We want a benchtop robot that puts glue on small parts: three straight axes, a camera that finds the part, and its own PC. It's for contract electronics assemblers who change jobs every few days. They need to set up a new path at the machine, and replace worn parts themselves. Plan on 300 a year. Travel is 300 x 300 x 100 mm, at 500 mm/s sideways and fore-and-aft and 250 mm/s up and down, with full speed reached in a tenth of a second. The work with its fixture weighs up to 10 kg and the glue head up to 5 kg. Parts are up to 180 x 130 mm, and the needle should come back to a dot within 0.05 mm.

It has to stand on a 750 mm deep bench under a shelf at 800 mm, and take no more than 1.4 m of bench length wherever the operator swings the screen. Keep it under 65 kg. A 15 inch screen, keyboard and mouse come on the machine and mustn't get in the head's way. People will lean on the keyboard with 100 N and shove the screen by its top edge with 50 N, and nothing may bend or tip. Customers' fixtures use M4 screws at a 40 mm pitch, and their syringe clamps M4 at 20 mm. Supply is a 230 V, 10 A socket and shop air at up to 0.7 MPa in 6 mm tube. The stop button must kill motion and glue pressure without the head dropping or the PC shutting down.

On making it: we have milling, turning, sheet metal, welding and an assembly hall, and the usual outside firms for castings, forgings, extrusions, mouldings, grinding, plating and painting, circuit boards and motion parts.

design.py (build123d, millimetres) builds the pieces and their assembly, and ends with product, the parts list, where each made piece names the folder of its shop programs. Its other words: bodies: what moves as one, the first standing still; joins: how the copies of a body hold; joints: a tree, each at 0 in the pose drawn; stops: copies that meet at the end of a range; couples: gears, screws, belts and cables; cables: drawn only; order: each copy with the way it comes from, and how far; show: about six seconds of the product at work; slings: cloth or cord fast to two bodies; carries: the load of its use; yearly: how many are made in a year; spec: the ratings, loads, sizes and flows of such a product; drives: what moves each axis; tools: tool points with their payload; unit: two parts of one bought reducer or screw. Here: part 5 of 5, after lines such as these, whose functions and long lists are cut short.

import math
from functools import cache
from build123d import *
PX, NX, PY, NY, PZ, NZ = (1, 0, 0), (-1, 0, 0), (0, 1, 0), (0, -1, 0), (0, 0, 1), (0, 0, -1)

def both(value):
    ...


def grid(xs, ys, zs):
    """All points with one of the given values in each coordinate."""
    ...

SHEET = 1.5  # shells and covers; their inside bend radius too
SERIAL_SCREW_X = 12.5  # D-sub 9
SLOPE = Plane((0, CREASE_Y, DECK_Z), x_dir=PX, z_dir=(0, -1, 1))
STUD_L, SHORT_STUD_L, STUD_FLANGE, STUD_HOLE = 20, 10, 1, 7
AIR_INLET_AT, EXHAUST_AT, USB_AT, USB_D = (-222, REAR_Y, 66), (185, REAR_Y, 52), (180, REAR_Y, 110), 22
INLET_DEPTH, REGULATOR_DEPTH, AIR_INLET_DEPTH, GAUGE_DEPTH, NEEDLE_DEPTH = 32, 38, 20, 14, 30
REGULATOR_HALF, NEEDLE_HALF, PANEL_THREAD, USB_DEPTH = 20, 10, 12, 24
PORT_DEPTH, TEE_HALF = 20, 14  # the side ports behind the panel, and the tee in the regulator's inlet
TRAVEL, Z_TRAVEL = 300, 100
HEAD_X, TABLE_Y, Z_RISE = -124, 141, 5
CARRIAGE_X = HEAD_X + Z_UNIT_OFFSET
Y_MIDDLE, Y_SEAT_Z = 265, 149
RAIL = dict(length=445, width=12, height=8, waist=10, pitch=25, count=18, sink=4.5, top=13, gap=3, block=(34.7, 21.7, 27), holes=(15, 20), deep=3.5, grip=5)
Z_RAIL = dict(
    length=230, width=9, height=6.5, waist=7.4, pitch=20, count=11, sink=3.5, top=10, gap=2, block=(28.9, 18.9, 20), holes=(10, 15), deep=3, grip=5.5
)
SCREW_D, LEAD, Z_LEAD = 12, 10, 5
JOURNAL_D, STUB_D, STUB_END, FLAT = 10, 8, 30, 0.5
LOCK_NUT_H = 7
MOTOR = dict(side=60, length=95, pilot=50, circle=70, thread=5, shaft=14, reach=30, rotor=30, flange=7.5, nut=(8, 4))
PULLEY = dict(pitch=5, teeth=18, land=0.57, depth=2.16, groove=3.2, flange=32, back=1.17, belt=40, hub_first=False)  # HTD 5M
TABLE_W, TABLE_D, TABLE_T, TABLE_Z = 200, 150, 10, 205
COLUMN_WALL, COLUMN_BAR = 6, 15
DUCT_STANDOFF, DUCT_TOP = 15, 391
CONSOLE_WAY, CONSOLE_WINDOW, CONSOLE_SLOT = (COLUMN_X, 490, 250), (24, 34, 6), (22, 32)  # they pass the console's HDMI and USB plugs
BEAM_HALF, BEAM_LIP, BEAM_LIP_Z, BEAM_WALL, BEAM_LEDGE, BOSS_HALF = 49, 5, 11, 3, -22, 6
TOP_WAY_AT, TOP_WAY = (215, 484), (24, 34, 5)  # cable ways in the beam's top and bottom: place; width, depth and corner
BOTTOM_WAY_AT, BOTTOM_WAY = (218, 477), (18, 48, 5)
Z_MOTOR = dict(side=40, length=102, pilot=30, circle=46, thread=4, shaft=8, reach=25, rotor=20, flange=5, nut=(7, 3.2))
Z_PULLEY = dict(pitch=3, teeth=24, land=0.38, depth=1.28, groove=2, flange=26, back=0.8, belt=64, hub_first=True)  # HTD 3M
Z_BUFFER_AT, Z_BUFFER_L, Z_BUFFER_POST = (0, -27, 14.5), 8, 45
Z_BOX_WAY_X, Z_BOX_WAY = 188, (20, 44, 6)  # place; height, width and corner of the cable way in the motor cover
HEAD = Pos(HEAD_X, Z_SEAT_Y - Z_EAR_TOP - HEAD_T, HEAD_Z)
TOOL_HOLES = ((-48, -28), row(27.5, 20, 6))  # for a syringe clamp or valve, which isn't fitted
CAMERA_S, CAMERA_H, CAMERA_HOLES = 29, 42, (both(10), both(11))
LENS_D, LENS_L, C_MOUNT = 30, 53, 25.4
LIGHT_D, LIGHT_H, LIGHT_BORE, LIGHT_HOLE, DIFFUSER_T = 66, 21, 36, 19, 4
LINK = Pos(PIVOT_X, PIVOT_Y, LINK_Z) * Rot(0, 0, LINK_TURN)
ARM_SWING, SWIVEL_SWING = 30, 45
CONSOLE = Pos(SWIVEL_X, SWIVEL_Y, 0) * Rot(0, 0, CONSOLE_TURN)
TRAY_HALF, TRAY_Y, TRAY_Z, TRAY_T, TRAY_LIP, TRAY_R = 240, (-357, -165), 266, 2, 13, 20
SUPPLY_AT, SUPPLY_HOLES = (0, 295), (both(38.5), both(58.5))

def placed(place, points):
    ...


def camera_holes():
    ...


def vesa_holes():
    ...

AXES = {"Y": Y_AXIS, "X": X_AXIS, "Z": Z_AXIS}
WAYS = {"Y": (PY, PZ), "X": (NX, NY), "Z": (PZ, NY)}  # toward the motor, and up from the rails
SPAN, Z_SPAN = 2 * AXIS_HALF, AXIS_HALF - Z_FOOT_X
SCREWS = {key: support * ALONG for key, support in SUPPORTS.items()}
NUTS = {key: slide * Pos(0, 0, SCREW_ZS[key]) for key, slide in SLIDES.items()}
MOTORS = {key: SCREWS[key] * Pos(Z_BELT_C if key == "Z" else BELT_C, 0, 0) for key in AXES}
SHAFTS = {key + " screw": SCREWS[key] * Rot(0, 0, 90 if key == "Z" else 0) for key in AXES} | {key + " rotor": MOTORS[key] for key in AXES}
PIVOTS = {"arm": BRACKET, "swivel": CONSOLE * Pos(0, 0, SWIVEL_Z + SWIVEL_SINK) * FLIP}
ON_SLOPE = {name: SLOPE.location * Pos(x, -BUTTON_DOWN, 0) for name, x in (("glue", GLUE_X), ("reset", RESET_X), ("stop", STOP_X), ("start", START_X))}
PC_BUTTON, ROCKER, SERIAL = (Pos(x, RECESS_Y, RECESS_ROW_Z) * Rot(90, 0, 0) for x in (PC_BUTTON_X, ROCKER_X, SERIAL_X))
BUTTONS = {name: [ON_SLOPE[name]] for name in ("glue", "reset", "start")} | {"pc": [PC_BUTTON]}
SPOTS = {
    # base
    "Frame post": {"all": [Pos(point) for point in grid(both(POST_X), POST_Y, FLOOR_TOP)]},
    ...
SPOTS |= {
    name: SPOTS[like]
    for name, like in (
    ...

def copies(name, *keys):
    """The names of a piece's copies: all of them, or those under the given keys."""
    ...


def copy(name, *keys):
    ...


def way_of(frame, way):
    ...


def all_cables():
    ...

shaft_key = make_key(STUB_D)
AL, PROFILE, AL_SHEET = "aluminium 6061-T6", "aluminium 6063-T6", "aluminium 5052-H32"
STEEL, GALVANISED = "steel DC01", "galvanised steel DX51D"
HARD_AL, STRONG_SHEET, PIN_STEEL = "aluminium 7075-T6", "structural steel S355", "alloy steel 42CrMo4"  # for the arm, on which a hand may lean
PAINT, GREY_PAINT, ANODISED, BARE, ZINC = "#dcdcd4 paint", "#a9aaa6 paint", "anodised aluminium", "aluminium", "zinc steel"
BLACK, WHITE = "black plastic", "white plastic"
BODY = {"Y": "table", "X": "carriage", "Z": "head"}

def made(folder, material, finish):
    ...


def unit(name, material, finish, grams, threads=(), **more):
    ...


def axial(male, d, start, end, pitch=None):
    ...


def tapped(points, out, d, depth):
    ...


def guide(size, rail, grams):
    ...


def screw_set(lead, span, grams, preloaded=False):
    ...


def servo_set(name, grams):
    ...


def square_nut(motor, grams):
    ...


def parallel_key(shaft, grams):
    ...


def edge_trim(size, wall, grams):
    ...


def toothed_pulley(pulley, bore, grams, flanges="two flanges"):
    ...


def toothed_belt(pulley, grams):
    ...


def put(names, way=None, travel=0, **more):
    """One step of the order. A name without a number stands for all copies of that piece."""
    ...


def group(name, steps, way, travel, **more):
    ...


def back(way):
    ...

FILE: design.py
def own(key, name):
    """The copies of a piece on one axis; Z has its own sizes of some."""
    z_name = f"Z {name[0].lower()}{name[1:]}"
    return copies(z_name) if key == "Z" and "Z" not in SPOTS.get(name, "") else copies(name, key)


def pins(*keys):
    return copies("Dowel", *keys) + copies("Diamond pin", *keys)


def pulleys(key):
    return copies("Z pulley") if key == "Z" else copies("Screw pulley", key) + copies("Motor pulley", key)


def shaft_key(shaft):
    return copies("Shaft key", shaft) + copies("Motor key", shaft)


def end_parts(key, name, z_name, end):
    return copies(z_name, end) if key == "Z" else copies(name, f"{key} {end}")


def guide_steps(key):
    along, up = WAYS[key]
    return [
        put(own(key, "Rail"), up, 30),
        put(copies("Rail screw", key), up, 30),
        put(copies("Home sensor", key), up, 60),
        put(copies("Sensor screw", key), up, 60),
        put(own(key, "Rail block")[2:], along, 420),
        put(pins(key + " drive"), along, 15),
        put(pins(key + " idle"), back(along), 15),
    ] + ([] if key == "Z" else [put(copies("Sensor grommet", key), up, 30)])


def drive_steps(key):
    """The drive block comes with its motor; the screw is laid in with its bearings and pushed home."""
    along, up = WAYS[key]
    rings = zip(copies("Fixed bearing", key), copies("Fixed bearing inner ring", key))
    screw = [
        put(own(key, "Ball screw") + own(key, "Ball nut")),
        put(copies("Nut housing", key), back(along), 420),
        put(copies("Nut screw", key), along, 25),
        put(copies("Fixed support", key), along, 60),
        *[put(list(pair), along, 50) for pair in rings],
        put(copies("Lock nut", key), along, 35),
        put(shaft_key(key + " screw"), way_of(SHAFTS[key + " screw"], PX), 10),
    ]
    motor = [put(own(key, "Servo") + own(key, "Servo rotor")), put(shaft_key(key + " rotor"), way_of(MOTORS[key], PX), 10)]
    drive = [
        put(own(key, "Drive block")),
        *group(key + " motor", motor, back(along), 40),
        put(own(key, "Motor nut"), back(along), 110),
        put(own(key, "Motor screw"), along, 45),
        *[put("Buffer post", back(along), 10)] * (key == "Z"),
        put(end_parts(key, "Buffer", "Z buffer", "drive"), back(along), 10),
    ]
    belt_drive = [put(pulleys(key)), put(own(key, "Belt"), in_place="wound")]  # the belt is looped round the loose pulleys, and all three go on together
    idle = [put(copies("Idle block", key) if key != "Z" else "Z bottom plate"), put(end_parts(key, "Buffer", "Z buffer", "idle"), along, 10)]
    slide = [
        put({"Y": "Y saddle", "X": "X carriage", "Z": "Z slide"}[key]),
        put(own(key, "Home flag"), back(up), 10),
        put(copies("Flag screw", key), back(up), 10),
    ]
    return [
        *group(key + " drive end", drive, along, 120),
        put(end_parts(key, "End block screw", "Z end screw", "drive"), along, 50),
        *group(key + " ball screw", screw, None, 0, path=[list(Vector(along) * -(STUB_END + 1)), list(Vector(up) * 60)]),
        put(copies("Support screw", key), along, 45),
        *group(key + " belt drive", belt_drive, along, 30),
        *[put(copies("Set screw", shaft), way_of(SHAFTS[shaft], PY), 55) for shaft in (key + " screw", key + " rotor")],
        put(own(key, "Rail block")[:2], back(along), 170 if key == "Z" else 420),
        *group(key + " idle end", idle, back(along), 40),
        put(end_parts(key, "End block screw", "Z end screw", "idle"), back(along), 50),
        put(copies("Floating bearing", key) + copies("Floating bearing inner ring", key), back(along), 40),
        put(copies("Circlip", key), back(along), 30),
    ], [
        # Housing and nut screws stay snug until the slide has been run to the motor's end, which sets the nut in line with its screw.
        # The housing screws are tightened there; the nut screws with the slide run back, by a ball-end key along the open channel.
        *group(key + " slide", slide, up, 50), put(copies("Block screw", key), up, 30), put(copies("Housing screw", key), up, 30)
    ]


def sheet_steps(name, key, steps=(), aside=0):
    """A sheet comes down on the frame. A side shell is held aside, so that its nuts pass the frame's edge."""
    path = [[aside, 0, 0]] * bool(aside) + [[0, 0, 260]]
    return [*group(name.lower(), [put(name), put(copies("Weld stud", key), NZ, 5), *steps], None, 0, path=path), put(copies("Flange nut", key), NZ, 12)]


def earth_steps(key, way):
    return [put(copies(name, key), way, 25) for name in ("Short weld stud", "Stud washer", "Earth terminal", "Flange nut")]


def bond_steps(key, way):
    return [put(copies(name, key), way, 15) for name in ("Earth washer", "Earth terminal", "Earth screw")]


def button_steps(key, cap, way):
    return [put(copies("Push button", key) + copies(cap, key), way, 45), put(copies("Button nut", key), back(way), 40)]


def pivot_steps(key, way):
    return [put(copies(name, key), way, 50) for name in ("Friction washer", "Pivot cap", "Pivot screw, thread lock")]


def assembly_order():
    (y_drive, y_slide), (x_drive, x_slide), (z_drive, z_slide) = (drive_steps(key) for key in AXES)
    slope, front = tuple(SLOPE.z_dir), tuple(way_of(CONSOLE, NY))
    front_shell = [
        put("Front skirt", NZ, 60),
        put("Recess panel", NZ, 60),
        *earth_steps("front earth", PY),
        *button_steps("glue", "Button cap", slope),
        *button_steps("reset", "Button cap", slope),
        *button_steps("start", "Lit button cap", slope),
        *button_steps("pc", "Lit button cap", NY),
        put(["Emergency stop", "Emergency stop head"], slope, 45),
        put("Emergency stop nut", back(slope), 40),
        put(["Mains switch", "Mains switch rocker"], NY, 40),
        put("Serial socket", PY, 15),
        put(copies("Chassis screw", "serial"), NY, 15),
    ]
    head = [
        put("Head plate"),
        put("Camera plate", NY, 10),
        put("Camera plate screw", PY, 20),
        *group("light", [put("Light bracket"), put(["Ring light", "Ring light diffuser"], NZ, 10), put("Light screw", PZ, 20)], NY, 80),
        put("Light bracket screw", NY, 25),
    ]
    camera = [put(["Camera", "Camera plugs"]), put("Camera block", PY, 10), put("Camera screw", PY, 25), put("Lens", NZ, 10)]
    air_controls = [
        *group("regulator", [put("Air regulator"), put("Air tee", NZ, 10)], PX, 40),
        put("Needle valve", PX, 30),
        put(["Air regulator nut", "Needle valve nut", "Pressure gauge"], NX, 35),
        put("Pressure gauge nut", PX, 20),
    ]
    electrics = [
        put("Electrics plate"),
        put(["Board standoff", *copies("Clinch nut", "plate")], NZ, 15),
        *earth_steps("earth", PZ),
        *group("supply", [put("Power supply"), put("Supply strap", NZ, 10), put("Supply screw", NZ, 10)], PZ, 70),
        put(
            [
                "Servo drive", "Vision PC", "Motion controller", "Contactor", "Mains filter", "Terminal strip", "Dispensing valve",
                "Vacuum ejector", "Fluid trap", "Earth bar", "IO board",
            ],
            PZ,
            70,
        ),
        put(copies("Chassis screw", "units", "board"), PZ, 70),
    ]
    floor = [
        put("Floor"),
        put("Plate standoff", NZ, 15),
        *[put(copies("Shell nut", key + " rim"), way, 10) for key, way in (("left", PX), ("right", NX), ("rear", NY))],
        *earth_steps("floor earth", PZ),
        *group("electrics", electrics, PZ, 30),
        put(copies("Chassis screw", "plate"), PZ, 20),
    ]
    rear = [
        put("Rear panel"),
        *earth_steps("rear earth", NY),
        put("Fan", NY, 30),
        put("Fan screw", PY, 40),
        put(copies("Flange nut", "fans"), NY, 15),
        put(["Mains inlet", "Air inlet", "Air exhaust", "USB socket"], PY, 40),
        put(["Air inlet nut", "Air exhaust nut", "USB socket nut"], NY, 40),
    ]
    beam = [put("X beam"), put("Chain trim", PZ, 10), put("Duct trim", NZ, 10), *bond_steps("beam earth", NY)]
    link = [put("Arm link"), *[put(copies(name, key), way, 20) for name in ("Pivot bush", "Stop pin") for key, way in (("arm", NZ), ("swivel", PZ))]]
    console = [
        put(copies("Pivot pin", "swivel"), PZ, 25),
        put("Swivel block", PZ, 15),
        *pivot_steps("swivel", NZ),
        *group(
            "tray",
            [put("Keyboard tray"), put(copies("Short weld stud", "tray"), NZ, 5), put("Tray hanger", NZ, 25), put(copies("Flange nut", "tray"), NZ, 20)],
            front,
            20,
        ),
        put("Monitor plate", front, 20),
        put("Post plate screw", front, 25),
    ]
    return [
        put("Base frame"),
        put("Frame post", NZ, 10),
        put(copies("Post screw", "frame"), PZ, 30),
        *bond_steps("frame earth", NZ),
        *group(
            "Y axis",
            [put("Y bed"), *guide_steps("Y"), *y_drive, put("Belt guard", PY, 10), put(copies("Cover screw", "guard"), PY, 10), put(pins("bed"), PZ, 15)],
            NZ,
            160,
        ),
        put("Bed screw", PZ, 25),
        *sheet_steps("Centre deck", "deck"),
        *sheet_steps("Left shell", "left", [put(copies("Shell nut", "left"), PX, 10)], -0.7),
        *sheet_steps("Right shell", "right", [put(copies("Shell nut", "right"), NX, 10)], 0.7),
        *sheet_steps("Control panel", "panel", front_shell),
        *air_controls,
        *group("left column", [put("Left column"), put(pins("left foot"), NZ, 15), put(pins("bridge"), PZ, 15)], PZ, 20),
        *group("right column", [put("Right column"), put(pins("right foot"), NZ, 15)], PZ, 20),
        put("Column screw", NZ, 30),
        *group("floor", floor, NZ, 100),  # from here on it stands on its feet, and is wired through the open rear and both hatches
        put("Side foot", NZ, 40),
        put(copies("Post screw", "side feet"), NZ, 30),
        put(["Foot", "Foot stud", "Floor screw"], NZ, 25),
        put(copies("Shell screw", "left"), NX, 10),
        put(copies("Shell screw", "right"), PX, 10),
        *y_slide,
        put("Y cover", PZ, 50),
        put(copies("Cover screw", "Y front"), NY, 10),
        put(copies("Cover screw", "Y rear"), PY, 10),
        put("Table", PZ, 20),
        put("Table screw", PZ, 20),
        *group("X axis", [*beam, *guide_steps("X"), *x_drive, *x_slide, put(pins("carriage"), NY, 15)], PZ, 30),
        put("Bridge bolt", PZ, 120),
        put(["Beam cover", "Column strip"], NY, 20),
        put(copies("Cover screw", "beam", "strips"), NY, 10),
        put("Motor hatch", PY, 10),
        put(copies("Cover screw", "hatch"), PY, 10),
        put("Chain tray", PZ, 10),
        put("Tray screw", PZ, 15),
        *group("Z body", [put("Z body"), *guide_steps("Z")], NY, 20),
        put("Z body screw", NY, 70),
        *z_drive,
        *bond_steps("Z earth", NZ),
        *z_slide,
        put(pins("head"), NY, 15),
        put("Z top plate", PZ, 10),
        put(["Top plate screw", "Air coupling", "Cable holder"], PZ, 20),
        put("Z cover", NY, 20),
        put(copies("Z cover screw, thread lock", "front"), NY, 10),
        *group("motor cover", [put("Z motor cover"), put(copies("Clinch nut", "box"), NY, 10), put("Edge trim", PY, 10)], PY, 90),
        put(copies("Z cover screw, thread lock", "left"), NX, 10),
        put(copies("Z cover screw, thread lock", "right"), PX, 10),
        *group("chain bracket", [put("Chain bracket"), put(copies("Clinch nut", "shelf"), NZ, 10)], PY, 50),
        put(copies("Z cover screw, thread lock", "bracket"), PY, 15),
        put("Drag chain", PY, 70),
        put("Chain screw", PZ, 15),
        *group("head", head, NY, 20),
        put("Head screw, thread lock", NY, 20),
        *group("camera", camera, NY, 80),
        put("Camera block screw", NY, 20),
        put(["Cable tie", "Cable tag"], in_place="tied"),
        put(["Cable sleeve", "Light plug", "Motor plug", "Encoder plug"], in_place="threaded"),
        *group("arm bracket", [put("Arm bracket"), put(pins("bracket"), NX, 15)], PX, 20),
        put("Bracket screw", NX, 55),
        put("Grommet", PX, 15),
        *[
            step
            for key, way in (("left", PX), ("right", NX))
            for step in (put(copies("Duct standoff", key), way, 30), put(copies("Cable duct", key), way, 25), put(copies("Cover screw", key), way, 10))
        ],
        *[
            step
            for key, way in (("left", NX), ("right", PX))
            for step in (put(copies("End cover", key), way, 10), put(copies("Cover screw", key + " end"), way, 10))
        ],
        put(copies("Pivot pin", "arm"), PZ, 10),
        *group("link", link, PZ, 30),
        *pivot_steps("arm", PZ),
        put("Link tie", in_place="tied"),
        *console,
        put(["Monitor", "Monitor screen"], front, 20),
        put("Monitor screw", back(front), 15),
        put(["Keyboard", "Keyboard keys", "Mouse"], PZ, 25),
        *group("rear", rear, PY, 50),
        put(copies("Shell screw", "rear"), PY, 10),
        *[
            step
            for key, way in (("left", NX), ("right", PX))
            for step in (put(copies("Side hatch", key), way, 10), put(copies("Shell screw", key + " hatch"), way, 10))
        ],
    ]


def moving_bodies():
    def slide(key):
        return [
            one
            for name in ("Rail block", "Ball nut", "Nut housing", "Nut screw", "Housing screw", "Block screw", "Home flag", "Flag screw")
            for one in own(key, name)
        ]

    def whole(*names):
        return [one for name in names for one in copies(name)]

    def pivot(key):
        return [copy(name, key) for name in ("Pivot pin", "Friction washer", "Pivot cap", "Pivot screw, thread lock")]

    z_unit = whole(
        "Z body", "Z body screw", "Z rail", "Z drive block", "Z bottom plate", "Z end screw", "Z buffer", "Z servo", "Z motor screw",
        "Z belt", "Z top plate", "Top plate screw", "Z cover", "Z motor cover", "Chain bracket", "Z cover screw, thread lock",
        "Air coupling", "Cable holder", "Edge trim", "Buffer post", "Z motor nut", "Light plug",
    )
    z_unit += [
        one
        for name in ("Rail screw", "Fixed support", "Support screw", "Fixed bearing", "Floating bearing", "Home sensor", "Sensor screw")
        for one in copies(name, "Z")
    ]
    head = whole(
        "Z slide", "Head plate", "Head screw, thread lock", "Camera plate", "Camera plate screw", "Camera block", "Camera block screw",
        "Camera", "Camera plugs", "Camera screw", "Lens", "Light bracket", "Light bracket screw", "Ring light", "Ring light diffuser",
        "Light screw", "Cable tag", "Cable sleeve",
    )
    console = whole(
        "Swivel block", "Post plate screw", "Monitor plate", "Tray hanger", "Keyboard tray", "Monitor", "Monitor screen", "Monitor screw",
        "Keyboard", "Keyboard keys", "Mouse",
    )
    bodies = {
        "frame": ["Base frame-1"],
        "table": slide("Y") + whole("Y saddle", "Table", "Table screw"),
        "carriage": slide("X")
        + ["X carriage-1"]
        + z_unit
        + pins("carriage", "Z drive", "Z idle")
        + copies("Chain screw", "moving")
        + copies("Clinch nut", "box", "shelf")
        + [copy(name, "Z earth") for name in ("Earth washer", "Earth terminal", "Earth screw")]
        + copies("Cable tie", "top"),
        "head": slide("Z") + head + pins("head") + copies("Cable tie", "low"),
        "arm": whole("Arm link", "Pivot bush", "Stop pin", "Link tie"),
        "console": console + pivot("swivel") + copies("Short weld stud", "tray") + copies("Flange nut", "tray"),
        "stop button": ["Emergency stop head-1"],
        "mains rocker": ["Mains switch rocker-1"],
    }
    for key in BUTTONS:
        bodies[key + " button"] = copies("Button cap", key) + copies("Lit button cap", key)
    for key in AXES:
        turning = [
            one for name in ("Ball screw", "Fixed bearing inner ring", "Floating bearing inner ring", "Lock nut", "Circlip") for one in own(key, name)
        ]
        bodies[key + " screw"] = turning + pulleys(key)[:1] + copies("Set screw", key + " screw") + shaft_key(key + " screw")
        bodies[key + " rotor"] = own(key, "Servo rotor") + pulleys(key)[1:] + copies("Set screw", key + " rotor") + shaft_key(key + " rotor")
    return bodies


def all_joins():
    hosts = {
        "Y drive": "Y bed", "Y idle": "Y bed", "bed": "Y bed", "X drive": "X beam", "X idle": "X beam", "Z drive": "Z body",
        "Z idle": "Z body", "carriage": "X carriage", "left foot": "Left column", "right foot": "Right column", "bridge": "Left column",
        "head": "Z slide", "bracket": "Arm bracket",
    }
    sheets = {
        "deck": "Centre deck", "panel": "Control panel", "right": "Right shell", "left": "Left shell", "tray": "Keyboard tray",
        "earth": "Electrics plate", "rear earth": "Rear panel", "front earth": "Front skirt", "floor earth": "Floor",
    }
    clinched = {
        "left": "Left shell", "right": "Right shell", "plate": "Electrics plate", "box": "Z motor cover", "shelf": "Chain bracket"
    } | {side + " rim": "Floor" for side in ("left", "right", "rear")}
    return [
        # A round dowel is m6 in H7, a light drive fit, and is set with retaining compound
        *[[dowel, copy(host), "press"] for key, host in hosts.items() for dowel in pins(key)],
        *[[stud, copy(sheet), "weld"] for key, sheet in sheets.items() for stud in copies("Weld stud", key) + copies("Short weld stud", key)],
        *[[nut, copy(sheet), "press"] for key, sheet in clinched.items() for nut in copies("Shell nut", key) + copies("Clinch nut", key)],
        *[[standoff, "Floor-1", "press"] for standoff in copies("Plate standoff")],
        *[[standoff, "Electrics plate-1", "press"] for standoff in copies("Board standoff")],
        *[[bush, "Arm link-1", "press"] for bush in copies("Pivot bush") + copies("Stop pin")],
        # A key is h9 in its shaft's P9 seat
        *[[*shaft_key(f"{key} {shaft}"), *own(key, name), "press"] for key in AXES for shaft, name in (("screw", "Ball screw"), ("rotor", "Servo rotor"))],
        *[[trim, "X beam-1", "snap"] for trim in copies("Chain trim") + copies("Duct trim")],
        ["Front skirt-1", "Control panel-1", "weld"],
        ["Recess panel-1", "Front skirt-1", "weld"],
        ["Link tie-1", "Arm link-1", "tie"],
        ["Mains switch-1", "Recess panel-1", "snap"],
        ["Mains inlet-1", "Rear panel-1", "snap"],
        ["Grommet-1", "Right column-1", "snap"],
        ["Edge trim-1", "Z motor cover-1", "snap"],
        ["Sensor grommet-1", "Y bed-1", "snap"],
        ["Sensor grommet-2", "X beam-1", "snap"],
        ["Keyboard-1", "Keyboard tray-1", "rests"],
        ["Mouse-1", "Keyboard tray-1", "rests"],
    ]


def joint(name, kind, base, moves, frame, axis, **more):
    return {"name": name, "type": kind, "on": base, "moves": moves, "at": [round(v, 3) for v in frame.position], "axis": [round(v, 5) for v in axis]} | more


SLIDE_AXES = {"Y": PY, "X": PX, "Z": PZ}
CARRIERS = {"Y": "frame", "X": "frame", "Z": "carriage"}
RANGES = {key: [end - stands for end in both(TRAVEL / 2)] for key, stands in (("Y", TABLE_Y - Y_MIDDLE), ("X", CARRIAGE_X))} | {"Z": [Z_RISE - Z_TRAVEL, Z_RISE]}
SWINGS = {"arm": (ARM_SWING, "Arm bracket-1"), "swivel": (SWIVEL_SWING, "Swivel block-1")}

RAILS, Z_RAILS = guide(12, RAIL, (289, 34)), guide(9, Z_RAIL, (87, 16))
# The X and Y nuts reverse without play; the head's weight keeps the Z nut on one flank
SCREW_SET, Z_SCREW_SET = screw_set(LEAD, SPAN, 400, preloaded=True), screw_set(Z_LEAD, Z_SPAN, 240)
SERVO = servo_set("AC servo motor 200 W, 0.64 N m, 3000 rpm, 60 mm flange, with encoder", (750, 250))
Z_SERVO = servo_set("AC servo motor 100 W, 0.32 N m, 3000 rpm, 40 mm flange, with encoder and 24 V holding brake 0.32 N m", (520, 130))
BUTTON = "stainless push button 19 mm, momentary, 24 V 5 A, with 24 V lamp"
STOP = "emergency stop button for a 16 mm hole, mushroom 30, twist release, 2 NC"
MAINS_SWITCH = "lit rocker switch 31 x 25, 2-pole, 16 A, 230 V"
FOOT = "rubber foot with stud 30 x 15, M8 x 20, 40 kg"
ANGULAR_BEARING = "angular contact ball bearing 7000 A, 10 x 26 x 8, sealed and greased, one of a matched DF pair with light preload"
CAMERA_UNIT = "industrial USB camera 29 x 29, C-mount, 5 V 3 W, with its locking plugs"
RING_LIGHT = "LED ring light 66 mm, 24 V 4 W"
DISPLAY = "15 inch LCD monitor, 24 V 20 W, VESA 75"
AIR_REGULATOR = "panel air regulator 0.05 to 0.7 MPa with push-in ports"
AIR_GAUGE = "panel pressure gauge 40, 0 to 10 bar, with a 4 mm push-in port"
NEEDLE_VALVE = "panel needle valve for air, 4 mm push-in ports"
BULKHEAD = "bulkhead push-in fitting for 6 mm tube"
USB_SOCKET = "round panel socket USB A for a 22 mm hole, with its lead"

product = {
    "name": "Benchtop vision glue dispensing robot",
    "yearly": 300,
    "pieces": {
        "Base frame": made("base_frame", AL, BARE),
        "Frame post": made("frame_post", AL, BARE),
        "Side foot": made("side_foot", AL, ANODISED),
        "Floor": made("floor", STEEL, PAINT),
        "Electrics plate": made("electrics_plate", GALVANISED, ZINC),
        "Supply strap": made("supply_strap", GALVANISED, ZINC),
        "Right shell": made("right_shell", STEEL, PAINT),
        "Left shell": made("left_shell", STEEL, PAINT),
        "Side hatch": made("side_hatch", STEEL, PAINT),
        "Centre deck": made("centre_deck", STEEL, PAINT),
        "Control panel": made("control_panel", STEEL, PAINT),
        "Front skirt": made("front_skirt", STEEL, PAINT),
        "Recess panel": made("recess_panel", STEEL, PAINT),
        "Rear panel": made("rear_panel", STEEL, GREY_PAINT),
        "IO board": made("io_board", "FR4", "green plastic"),
        "Drive block": made("drive_block", AL, PAINT),
        "Idle block": made("idle_block", AL, PAINT),
        "Fixed support": made("fixed_support", AL, BARE),
        "Nut housing": made("nut_housing", AL, BARE),
        "Home flag": made("home_flag", GALVANISED, ZINC),
        "Z home flag": made("z_home_flag", GALVANISED, ZINC),
        "Y bed": made("y_bed", AL, BARE),
        "Belt guard": made("belt_guard", GALVANISED, ZINC),
        "Y saddle": made("y_saddle", AL, ANODISED),
        "Table": made("table", AL, ANODISED),
        "Y cover": made("y_cover", AL_SHEET, PAINT),
        "Left column": made("left_column", PROFILE, PAINT),
        "Right column": made("right_column", PROFILE, PAINT),
        "Column strip": made("column_strip", AL_SHEET, PAINT),
        "Cable duct": made("cable_duct", AL_SHEET, PAINT),
        "X beam": made("x_beam", PROFILE, ANODISED),
        "Motor hatch": made("motor_hatch", AL_SHEET, ANODISED),
        "Beam cover": made("beam_cover", AL_SHEET, PAINT),
        "End cover": made("end_cover", AL_SHEET, PAINT),
        "Chain tray": made("chain_tray", AL_SHEET, PAINT),
        "X carriage": made("x_carriage", AL, ANODISED),
        "Z body": made("z_body", PROFILE, ANODISED),
        "Z drive block": made("z_drive_block", AL, ANODISED),
        "Z top plate": made("z_top_plate", AL, ANODISED),
        "Z bottom plate": made("z_bottom_plate", AL, ANODISED),
        "Z slide": made("z_slide", AL, ANODISED),
        "Z cover": made("z_cover", AL_SHEET, ANODISED),
        "Z motor cover": made("z_motor_cover", STEEL, PAINT),
        "Chain bracket": made("chain_bracket", STEEL, PAINT),
        "Head plate": made("head_plate", AL, ANODISED),
        "Camera plate": made("camera_plate", AL, ANODISED),
        "Camera block": made("camera_block", AL, ANODISED),
        "Light bracket": made("light_bracket", AL, ANODISED),
        "Arm bracket": made("arm_bracket", AL, ANODISED),
        "Arm link": made("arm_link", HARD_AL, ANODISED),
        "Swivel block": made("swivel_block", AL, ANODISED),
        "Pivot pin": made("pivot_pin", PIN_STEEL, "nickel"),
        "Pivot cap": made("pivot_cap", PIN_STEEL, "nickel"),
        "Monitor plate": made("monitor_plate", STRONG_SHEET, PAINT),
        "Tray hanger": made("tray_hanger", STRONG_SHEET, PAINT),
        "Keyboard tray": made("keyboard_tray", STRONG_SHEET, PAINT),
        "Rail": RAILS[0],
        "Rail block": RAILS[1],
        "Z rail": Z_RAILS[0],
        "Z rail block": Z_RAILS[1],
        "Ball screw": SCREW_SET[0],
        "Ball nut": SCREW_SET[1],
        "Z ball screw": Z_SCREW_SET[0],
        "Z ball nut": Z_SCREW_SET[1],
        "Servo": SERVO[0],
        "Servo rotor": SERVO[1],
        "Z servo": Z_SERVO[0],
        "Z servo rotor": Z_SERVO[1],
        "Fixed bearing": unit(ANGULAR_BEARING, "bearing steel", "bright steel", 13),
        "Fixed bearing inner ring": unit(ANGULAR_BEARING, "bearing steel", "bright steel", 6),
        "Floating bearing": {"bought": "BEARING 608"},
        "Floating bearing inner ring": {"bought": "BEARING 608"},
        "Lock nut": unit(
            "bearing lock nut M10 x 1, 16 across flats, 7 high, with a radial locking screw",
            "steel C45",
            "blackened steel",
            7.5,
            axial(False, JOURNAL_D, 0, LOCK_NUT_H, 1),
        ),
        "Circlip": unit("shaft circlip DIN 471 8 x 0.8", "spring steel", "blackened steel", 0.24, flexible=True),
        "Screw pulley": toothed_pulley(PULLEY, STUB_D, 19, "one flange"),
        "Motor pulley": toothed_pulley(PULLEY, MOTOR["shaft"], 18),
        "Z pulley": toothed_pulley(Z_PULLEY, STUB_D, 14),
        "Set screw": {"bought": "ISO4026 M4x4"},
        "Shaft key": parallel_key(STUB_D, 0.8),
        "Motor key": parallel_key(MOTOR["shaft"], 2.1),
        "Motor nut": square_nut(MOTOR, 1.4),
        "Z motor nut": square_nut(Z_MOTOR, 0.9),
        "Belt": toothed_belt(PULLEY, 6),
        "Z belt": toothed_belt(Z_PULLEY, 4),
        "Buffer": unit("polyurethane rubber buffer 10 x 20, 90 Shore A, with M4 stud", "rubber", "black rubber", 3, axial(True, 4, 0, -6)),
        "Z buffer": unit("polyurethane rubber buffer 9 x 8, 90 Shore A, with M4 stud", "rubber", "black rubber", 2, axial(True, 4, 0, -6)),
        "Buffer post": unit(
            "steel hexagon standoff M4, 45 high, with a 6 mm stud", "steel", ZINC, 14, axial(True, 4, 0, -6) + axial(False, 4, Z_BUFFER_POST, Z_BUFFER_POST - 8)
        ),
        "Home sensor": unit("slotted photoelectric home sensor, 5 mm gap, 24 V, NPN", "pbt", BLACK, 4),
        "Drag chain": unit("drag chain 22 x 38, bend radius 45, 29 links with end brackets", "pa6", BLACK, 150, flexible=True),
        "Camera": unit(
            CAMERA_UNIT, "aluminium", "black paint", 70, tapped(camera_holes(), PY, 3, 5) + axial(False, C_MOUNT, -CAMERA_H / 2, 4.5 - CAMERA_H / 2, 0.79)
        ),
        "Camera plugs": unit(CAMERA_UNIT, "pvc", BLACK, 18),
        "Lens": unit("C-mount lens 25 mm with iris and focus locks", "aluminium", "black paint", 75, axial(True, C_MOUNT, 0, 4, 0.79)),
        "Ring light": unit(RING_LIGHT, "aluminium", "black paint", 80, tapped(grid(both(LIGHT_HOLE), both(LIGHT_HOLE), 0), PZ, 3, 6)),
        "Ring light diffuser": unit(RING_LIGHT, "pc", WHITE, 14),
        "Cable tie": unit("cable tie 3.6 x 140, nylon", "pa66", WHITE, 0.4, flexible=True),
        "Link tie": unit("cable tie 3.6 x 140, nylon", "pa66", WHITE, 0.4, flexible=True),
        "Cable tag": unit("wrap-round cable flag label 46 x 26", "pp", WHITE, 0.4, flexible=True),
        "Cable sleeve": unit("wrap-round cable marker sleeve, 16 long", "pvc", WHITE, 0.2, flexible=True),
        "Light plug": unit("in-line cable plug and socket, 2-pole, keyed and latching, 24 V 3 A", "pa66", BLACK, 3),
        "Motor plug": unit("in-line cable plug and socket, 4-pole, keyed and latching, 250 V 9 A", "pa66", BLACK, 8),
        "Encoder plug": unit("in-line cable plug and socket, 9-pole, keyed and latching", "pa66", BLACK, 8),
        "Cable holder": unit("screw-in cable tie mount M4 with its releasable tie, for a 12 mm bundle", "pa66", WHITE, 1.5, axial(True, 4, 0, -6)),
        "Air coupling": unit("self-sealing air coupling for a syringe adapter, 4 mm tube, M4 stud", "pom", WHITE, 6, axial(True, 4, 0, -6)),
        "Pivot bush": unit(
            "flanged composite bush 16 x 18 x 17, flange 24", "mild steel strip with sintered bronze and PTFE lining", "tin-plated steel", 8.29
        ),
        "Friction washer": unit("friction washer 16 x 21.5 x 1.5, polyurethane rubber, 80 Shore A", "rubber", "black rubber", 0.3),
        "Grommet": edge_trim(CONSOLE_WINDOW, COLUMN_WALL, 2),
        "Edge trim": edge_trim(Z_BOX_WAY, SHEET, 1),
        "Chain trim": edge_trim(TOP_WAY, BEAM_WALL, 1.2),
        "Duct trim": edge_trim(BOTTOM_WAY, BEAM_WALL, 1.4),
        "Sensor grommet": unit("rubber grommet for a 14 mm hole, 14 x 11.6, 4 mm panel", "rubber", "black rubber", 0.6),
        "Monitor": unit(DISPLAY, "abs", BLACK, 1500, tapped(vesa_holes(), PY, 4, 8)),
        "Monitor screen": unit(DISPLAY, "glass", "#a9b9ea plastic", 700),
        "Keyboard": unit("compact USB keyboard", "abs", "#3a3a3c plastic", 280),
        "Keyboard keys": unit("compact USB keyboard", "abs", "#232326 plastic", 100),
        "Mouse": unit("optical USB mouse", "abs", BLACK, 85),
        "Push button": unit(BUTTON, "stainless steel 304", "stainless steel", 21.6, axial(True, 19, 0, -16, 1)),
        "Button nut": unit(BUTTON, "nickel brass", "nickel", 4.2, axial(False, 19, 0, 3, 1)),
        "Button cap": unit(BUTTON, "stainless steel 304", "stainless steel", 3.6),
        "Lit button cap": unit(BUTTON, "pc", "#2fd07a plastic", 1),
        "Emergency stop": unit(STOP, "pa6", "grey plastic", 10, axial(True, 16, 0, -9.5, 1)),
        "Emergency stop head": unit(STOP, "pa6", "#c0201a plastic", 6),
        "Emergency stop nut": unit(STOP, "pa6", "grey plastic", 1.5, axial(False, 16, 0, 4, 1)),
        "Mains switch": unit(MAINS_SWITCH, "pa66", BLACK, 11.2),
        "Mains switch rocker": unit(MAINS_SWITCH, "pc", "#e02a14 plastic", 3.8),
        "Serial socket": unit("D-sub 9 panel socket with M3 inserts", "pbt", BLACK, 7, tapped(grid(both(SERIAL_SCREW_X), 0, -SHEET), PZ, 3, 5)),
        "Mains inlet": unit("IEC appliance inlet C14, 10 A, with 5 A time-lag fuse, snap-in, for a panel up to 1.75 mm", "pa6", BLACK, 17),
        "Fan": unit("axial fan 60 x 60 x 25, 24 V 2 W, 38 m3/h", "pbt, glass-filled", BLACK, 64),
        "Air regulator": unit(AIR_REGULATOR, "aluminium", "black paint", 150, axial(True, 20, -SHEET, 8, 1) + tapped([(0, -REGULATOR_HALF, -PORT_DEPTH)], NY, 5, 5)),
        "Air regulator nut": unit(AIR_REGULATOR, "pom", BLACK, 2, axial(False, 20, 0, 5, 1)),
        "Pressure gauge": unit(AIR_GAUGE, "steel", "black paint", 70, axial(True, PANEL_THREAD, 0, -GAUGE_DEPTH, 1)),
        "Pressure gauge nut": unit(AIR_GAUGE, "nickel brass", "nickel", 2.5, axial(False, PANEL_THREAD, 0, 4, 1)),
        "Needle valve": unit(NEEDLE_VALVE, "pbt", BLACK, 25, axial(True, PANEL_THREAD, -SHEET, 7, 1)),
        "Needle valve nut": unit(NEEDLE_VALVE, "nickel brass", "nickel", 2.5, axial(False, PANEL_THREAD, 0, 4, 1)),
        "Air inlet": unit(BULKHEAD, "nickel brass", "nickel", 24, axial(True, 14, 0, -AIR_INLET_DEPTH, 1)),
        "Air inlet nut": unit(BULKHEAD, "nickel brass", "nickel", 3, axial(False, 14, 0, 4, 1)),
        "Air exhaust": unit(BULKHEAD, "nickel brass", "nickel", 24, axial(True, 14, 0, -AIR_INLET_DEPTH, 1)),
        "Air exhaust nut": unit(BULKHEAD, "nickel brass", "nickel", 3, axial(False, 14, 0, 4, 1)),
        "Air tee": unit("push-in branch tee fitting for 6 and 4 mm tube, long M5 stud", "pbt", BLACK, 8, axial(True, 5, 0, -4)),
        "USB socket": unit(USB_SOCKET, "pa66", BLACK, 12, axial(True, USB_D, 0, -12, 1)),
        "USB socket nut": unit(USB_SOCKET, "pa66", BLACK, 1, axial(False, USB_D, 0, 4, 1)),
        "Earth bar": unit("earth terminal bar, 14 ways for 2.5 mm2", "brass", "brass", 75),
        "Earth terminal": unit("crimp ring terminal M4, for an earth wire of 1.5 mm2", "copper, tinned", "tin", 0.8),
        "Stud washer": {"bought": "ISO7089 M6"},
        "Earth washer": unit("toothed lock washer M4, 4.3 x 8", "spring steel", ZINC, 0.2),
        "Servo drive": unit(
            "AC servo drive 230 V, 200 W, 1.6 A, 5 A peak, pulse and enable inputs, brake output, dynamic braking with the mains cut",
            "aluminium",
            "dark grey paint",
            700,
        ),
        "Vision PC": unit("fanless industrial PC, 24 V 40 W", "aluminium", "black paint", 1000),
        "Motion controller": unit("four-axis Ethernet motion controller, 24 V 5 W", "steel", "grey paint", 380),
        "Power supply": unit("enclosed power supply 230 V to 24 V, 150 W, 6.5 A", "aluminium", "aluminium", 480, tapped(grid(*SUPPLY_HOLES, 0), NZ, 3, 3)),
        "Contactor": unit("mini contactor 2-pole 230 V 12 A, with a closed mirror contact, coil 24 V 3 W", "pa66", "grey plastic", 200),
        "Mains filter": unit("mains filter 230 V 6 A", "steel", "tin", 150),
        "Terminal strip": unit("covered terminal strip, L and N, 230 V 15 A", "pa66", BLACK, 40),
        "Dispensing valve": unit("solenoid valve 3/2 for air, 24 V 2 W, 0.8 MPa, 4 mm push-in ports", "aluminium", "aluminium", 95),
        "Vacuum ejector": unit("vacuum ejector, 4 mm push-in ports, ported exhaust", "pbt", WHITE, 20),
        "Fluid trap": unit("air line filter with a 5 ml catch bowl, 0.8 MPa and vacuum, 4 mm push-in ports", "pa12", "clear", 22),
        "Foot": unit(FOOT, "rubber", "black rubber", 9.4),
        "Foot stud": unit(FOOT, "zinc steel", ZINC, 16.3, axial(True, 8, 0, 20)),
        "Weld stud": unit(
            "weld stud M4 x 20, ISO 13918 PT, steel 4.8, copper plated", "mild steel S235", "copper plated steel", 1.66, axial(True, 4, 2, STUD_L)
        ),
        "Short weld stud": unit(
            "weld stud M4 x 10, ISO 13918 PT, steel 4.8, copper plated",
            "mild steel S235",
            "copper plated steel",
            0.9,
            axial(True, 4, STUD_FLANGE, SHORT_STUD_L),
        ),
        "Shell nut": {"bought": "CLINCH M4"},
        "Clinch nut": {"bought": "CLINCH M3"},
        "Flange nut": unit("serrated flange nut M4, class 8, zinc plated", "steel, class 8", ZINC, 1.46, axial(False, 4, 0, 4.6)),
        "Duct standoff": unit(
            "brass hexagon standoff M3, 15 high, with a 6 mm stud",
            "brass",
            "brass",
            3.3,
            axial(True, 3, 0, -6) + axial(False, 3, DUCT_STANDOFF, DUCT_STANDOFF - 6),
        ),
        "Plate standoff": {"bought": "STANDOFF M3x12"},
        "Board standoff": {"bought": "STANDOFF M3x10"},
        "Dowel": {"bought": "ISO2338 4x12"},
        "Stop pin": unit("hardened and ground dowel pin 6 x 28, p6", "tool steel", "ground steel", 6.2),
        "Diamond pin": unit("diamond locating dowel pin 4 x 12, hardened and ground, shank p6, head g6", "tool steel", "ground steel", 0.9),
        # Set screws, and all screws of the guides, drives, slides and console, go in with medium thread lock
        "Post screw": {"bought": "ISO10642 M8x25"},
        "Floor screw": {"bought": "ISO4762 M8x16"},
        "Shell screw": {"bought": "ISO7045 M4x6"},
        "Earth screw": {"bought": "ISO7045 M4x8"},
        "Chassis screw": {"bought": "ISO7045 M3x6"},
        "Supply screw": {"bought": "ISO7045 M3x4"},
        "Fan screw": {"bought": "ISO7045 M4x35"},
        "Support screw": {"bought": "ISO4762 M4x12"},
        "Nut screw": {"bought": "ISO4762 M4x16"},
        "Housing screw": {"bought": "ISO4762 M4x12"},
        "Block screw": {"bought": "ISO4762 M3x8"},
        "Rail screw": {"bought": "ISO4762 M3x8"},
        "Flag screw": {"bought": "ISO7380 M3x8"},
        "Sensor screw": {"bought": "ISO7380 M3x6"},
        "End block screw": {"bought": "ISO4762 M6x20"},
        "Motor screw": {"bought": "ISO4762 M5x25"},
        "Bed screw": {"bought": "ISO4762 M6x16"},
        "Table screw": {"bought": "ISO4762 M5x12", "finish": "stainless steel"},
        "Column screw": {"bought": "ISO4762 M6x25"},
        "Bridge bolt": {"bought": "ISO4762 M5x110", "finish": "stainless steel"},
        "Tray screw": {"bought": "ISO10642 M3x8", "finish": "stainless steel"},
        "Chain screw": {"bought": "ISO7380 M3x6"},
        "Cover screw": {"bought": "ISO7045 M3x6"},
        "Z body screw": {"bought": "ISO4762 M5x16"},
        "Z end screw": {"bought": "ISO4762 M5x16"},
        "Z motor screw": {"bought": "ISO4762 M4x20"},
        "Top plate screw": {"bought": "ISO4762 M3x10", "finish": "stainless steel"},
        "Z cover screw, thread lock": {"bought": "ISO7045 M3x6"},
        "Head screw, thread lock": {"bought": "ISO4762 M5x12", "finish": "stainless steel"},
        "Camera plate screw": {"bought": "ISO4762 M3x10"},
        "Camera block screw": {"bought": "ISO4762 M3x8"},
        "Camera screw": {"bought": "ISO4762 M3x20"},
        "Light screw": {"bought": "ISO4762 M3x10", "finish": "stainless steel"},
        "Light bracket screw": {"bought": "ISO4762 M4x16", "finish": "stainless steel"},
        "Bracket screw": {"bought": "ISO4762 M6x16"},
        "Pivot screw, thread lock": {"bought": "ISO10642 M8x45"},
        "Post plate screw": {"bought": "ISO7380 M6x20", "finish": "stainless steel"},
        "Monitor screw": {"bought": "ISO7045 M4x10"},
    },
    "bodies": moving_bodies(),
    "joins": all_joins(),
    "joints": [
        *[joint(key, "slide", CARRIERS[key], BODY[key], NUTS[key], SLIDE_AXES[key], range=RANGES[key]) for key in AXES],
        *[joint(key + " screw", "hinge", CARRIERS[key], key + " screw", SCREWS[key], SLIDE_AXES[key]) for key in AXES],
        *[joint(key + " rotor", "hinge", CARRIERS[key], key + " rotor", MOTORS[key], SLIDE_AXES[key]) for key in AXES],
        joint("arm", "hinge", "frame", "arm", LINK, PZ, range=[0, ARM_SWING], holds_by=["Friction washer-1", "Arm link-1"]),
        joint("swivel", "hinge", "arm", "console", PIVOTS["swivel"], PZ, range=[0, SWIVEL_SWING], holds_by=["Friction washer-2", "Arm link-1"]),
        *[joint(key + " button", "slide", "frame", key + " button", place, way_of(place, NZ), range=[0, 2.5]) for key, (place,) in BUTTONS.items()],
        joint("stop button", "slide", "frame", "stop button", ON_SLOPE["stop"], way_of(ON_SLOPE["stop"], NZ), range=[0, 4]),
        joint("mains rocker", "hinge", "frame", "mains rocker", ROCKER, way_of(ROCKER, NY), range=[0, 16]),
    ],
    "stops": [{"joint": key, "at": end, "between": [copy("Stop pin", key), lug]} for key, (swing, lug) in SWINGS.items() for end in (0, swing)],
    "couples": [
        *[
            {
                "follows": key + " screw", "drive": key, "ratio": -360 / (Z_LEAD if key == "Z" else LEAD),
                "between": own(key, "Ball screw") + own(key, "Ball nut"), "unit": True,
            }
            for key in AXES
        ],
        *[{"follows": key + " rotor", "drive": key + " screw", "between": pulleys(key)[::-1], "belt": own(key, "Belt")[0]} for key in AXES],
    ],
    "slings": [["Drag chain-1", "frame", "carriage"]],
    # 0.64 N m on a lead of 10, or 0.32 N m on a lead of 5, at 88 %; three times as much at peak
    "drives": [
        {
            "joint": key, "by": own(key, "Servo") + own(key, "Servo rotor"), "rated": 350, "peak": 1050, "speed": 250 if key == "Z" else 500,
            "brake": key == "Z",
        }
        for key in AXES
    ],
    "tools": [
        {"on": "Head plate-1", "at": list(placed(HEAD, [(sum(TOOL_HOLES[0]) / 2, 0, TOOL_HOLES[1][0])])[0]), "payload_kg": 5},
        {"on": "Table-1", "at": [0, TABLE_Y, TABLE_Z], "payload_kg": 10},
    ],
    "carries": [{"on": ["Table-1"], "newtons": 100}, {"on": ["Keyboard tray-1"], "newtons": 30}],
    # Mains, 230 V 3.3 A: fused inlet > two-pole rocker > filter > terminal strip > 24 V supply, and > contactor > three servo drives (3 x 1 mm2).
    # Earth: inlet > earth bar, and from it one wire each to filter, supply, the three drives (and by their motor cables the motors), electrics plate,
    # floor, rear panel, front skirt, base frame, X beam and Z drive block. Each terminal lies on a bare patch or a toothed washer.
    # Deck and shells are bonded to the frame by their weld studs and serrated nuts, the side hatches by bare patches under their screws.
    # 24 V, 6.5 A, from the supply: PC 1.7 A, monitor 0.9 A, I/O board 1.3 A (motion controller, relays, brake, valve, contactor coil, ring light, fans, sensors).
    # 5 V, from the PC's USB ports: camera, keyboard, mouse and the socket in the rear panel. The monitor's video comes by HDMI.
    # Each servo drive: a motor cable (4 x 0.5 mm2, 5 A peak), an encoder cable, an enable cable from the I/O board, and a pulse cable from the motion
    # controller, which the PC leads by Ethernet.
    # I/O board outputs: contactor coil, Z brake, dispensing valve, ring light, fans. Inputs: three home sensors and the glue, reset and start buttons.
    # A lead fits only the board's sockets of its own pin-out. JST VH: supply 2 pins, brake 3. PH: valve 2, start 3, fans 4, light 5.
    # XH: glue and reset 2, home sensors 3, coil 4, stop 5, drives 8.
    # Each of the stop button's two closed contacts holds a relay. The relays in series feed contactor coil, brake, valve, start lamp and the drives' enables,
    # so a stop disables the drives, cuts their mains, sets the brake and vents the syringe. They come back only by the reset button, and only if the
    # contactor's mirror contact shows that it has opened. The brake lifts only on the Z drive's own brake output.
    # Air, 0.7 MPa: inlet > tee > regulator with gauge > valve > fluid trap > coupling on the Z unit.
    # Suck-back, at the full supply pressure: tee > needle valve > ejector, which draws on the valve's exhaust port and blows out through the rear panel.
    "cables": all_cables(),
    "order": assembly_order(),
    "show": [
        {"move": {"X": 106, "Y": 139}, "seconds": 1},
        {"light": True, "seconds": 0.5},
        {"move": {"Z": -90}, "seconds": 0.8},
        {"move": {"X": 186}, "seconds": 0.6, "steady": True},
        {"move": {"Y": 199}, "seconds": 0.5, "steady": True},
        {"move": {"X": 66}, "seconds": 0.8, "steady": True},
        {"move": {"Y": 139}, "seconds": 0.5, "steady": True},
        {"move": {"Z": 0}, "seconds": 0.8},
        {"move": {"X": 0, "Y": 0, "Z": 0}, "seconds": 1.1},
    ],
    "spec": {
        "grams": 56000,
        "volts": 230,
        "watts": 750,
        # A hand leans on the tray's corner
        "loads": [{"on": "Keyboard tray-1", "newtons": 100, "way": list(NZ), "at": list(placed(CONSOLE, [(TRAY_HALF - 25, TRAY_Y[0] + 25, TRAY_Z)])[0])}],
    },
}
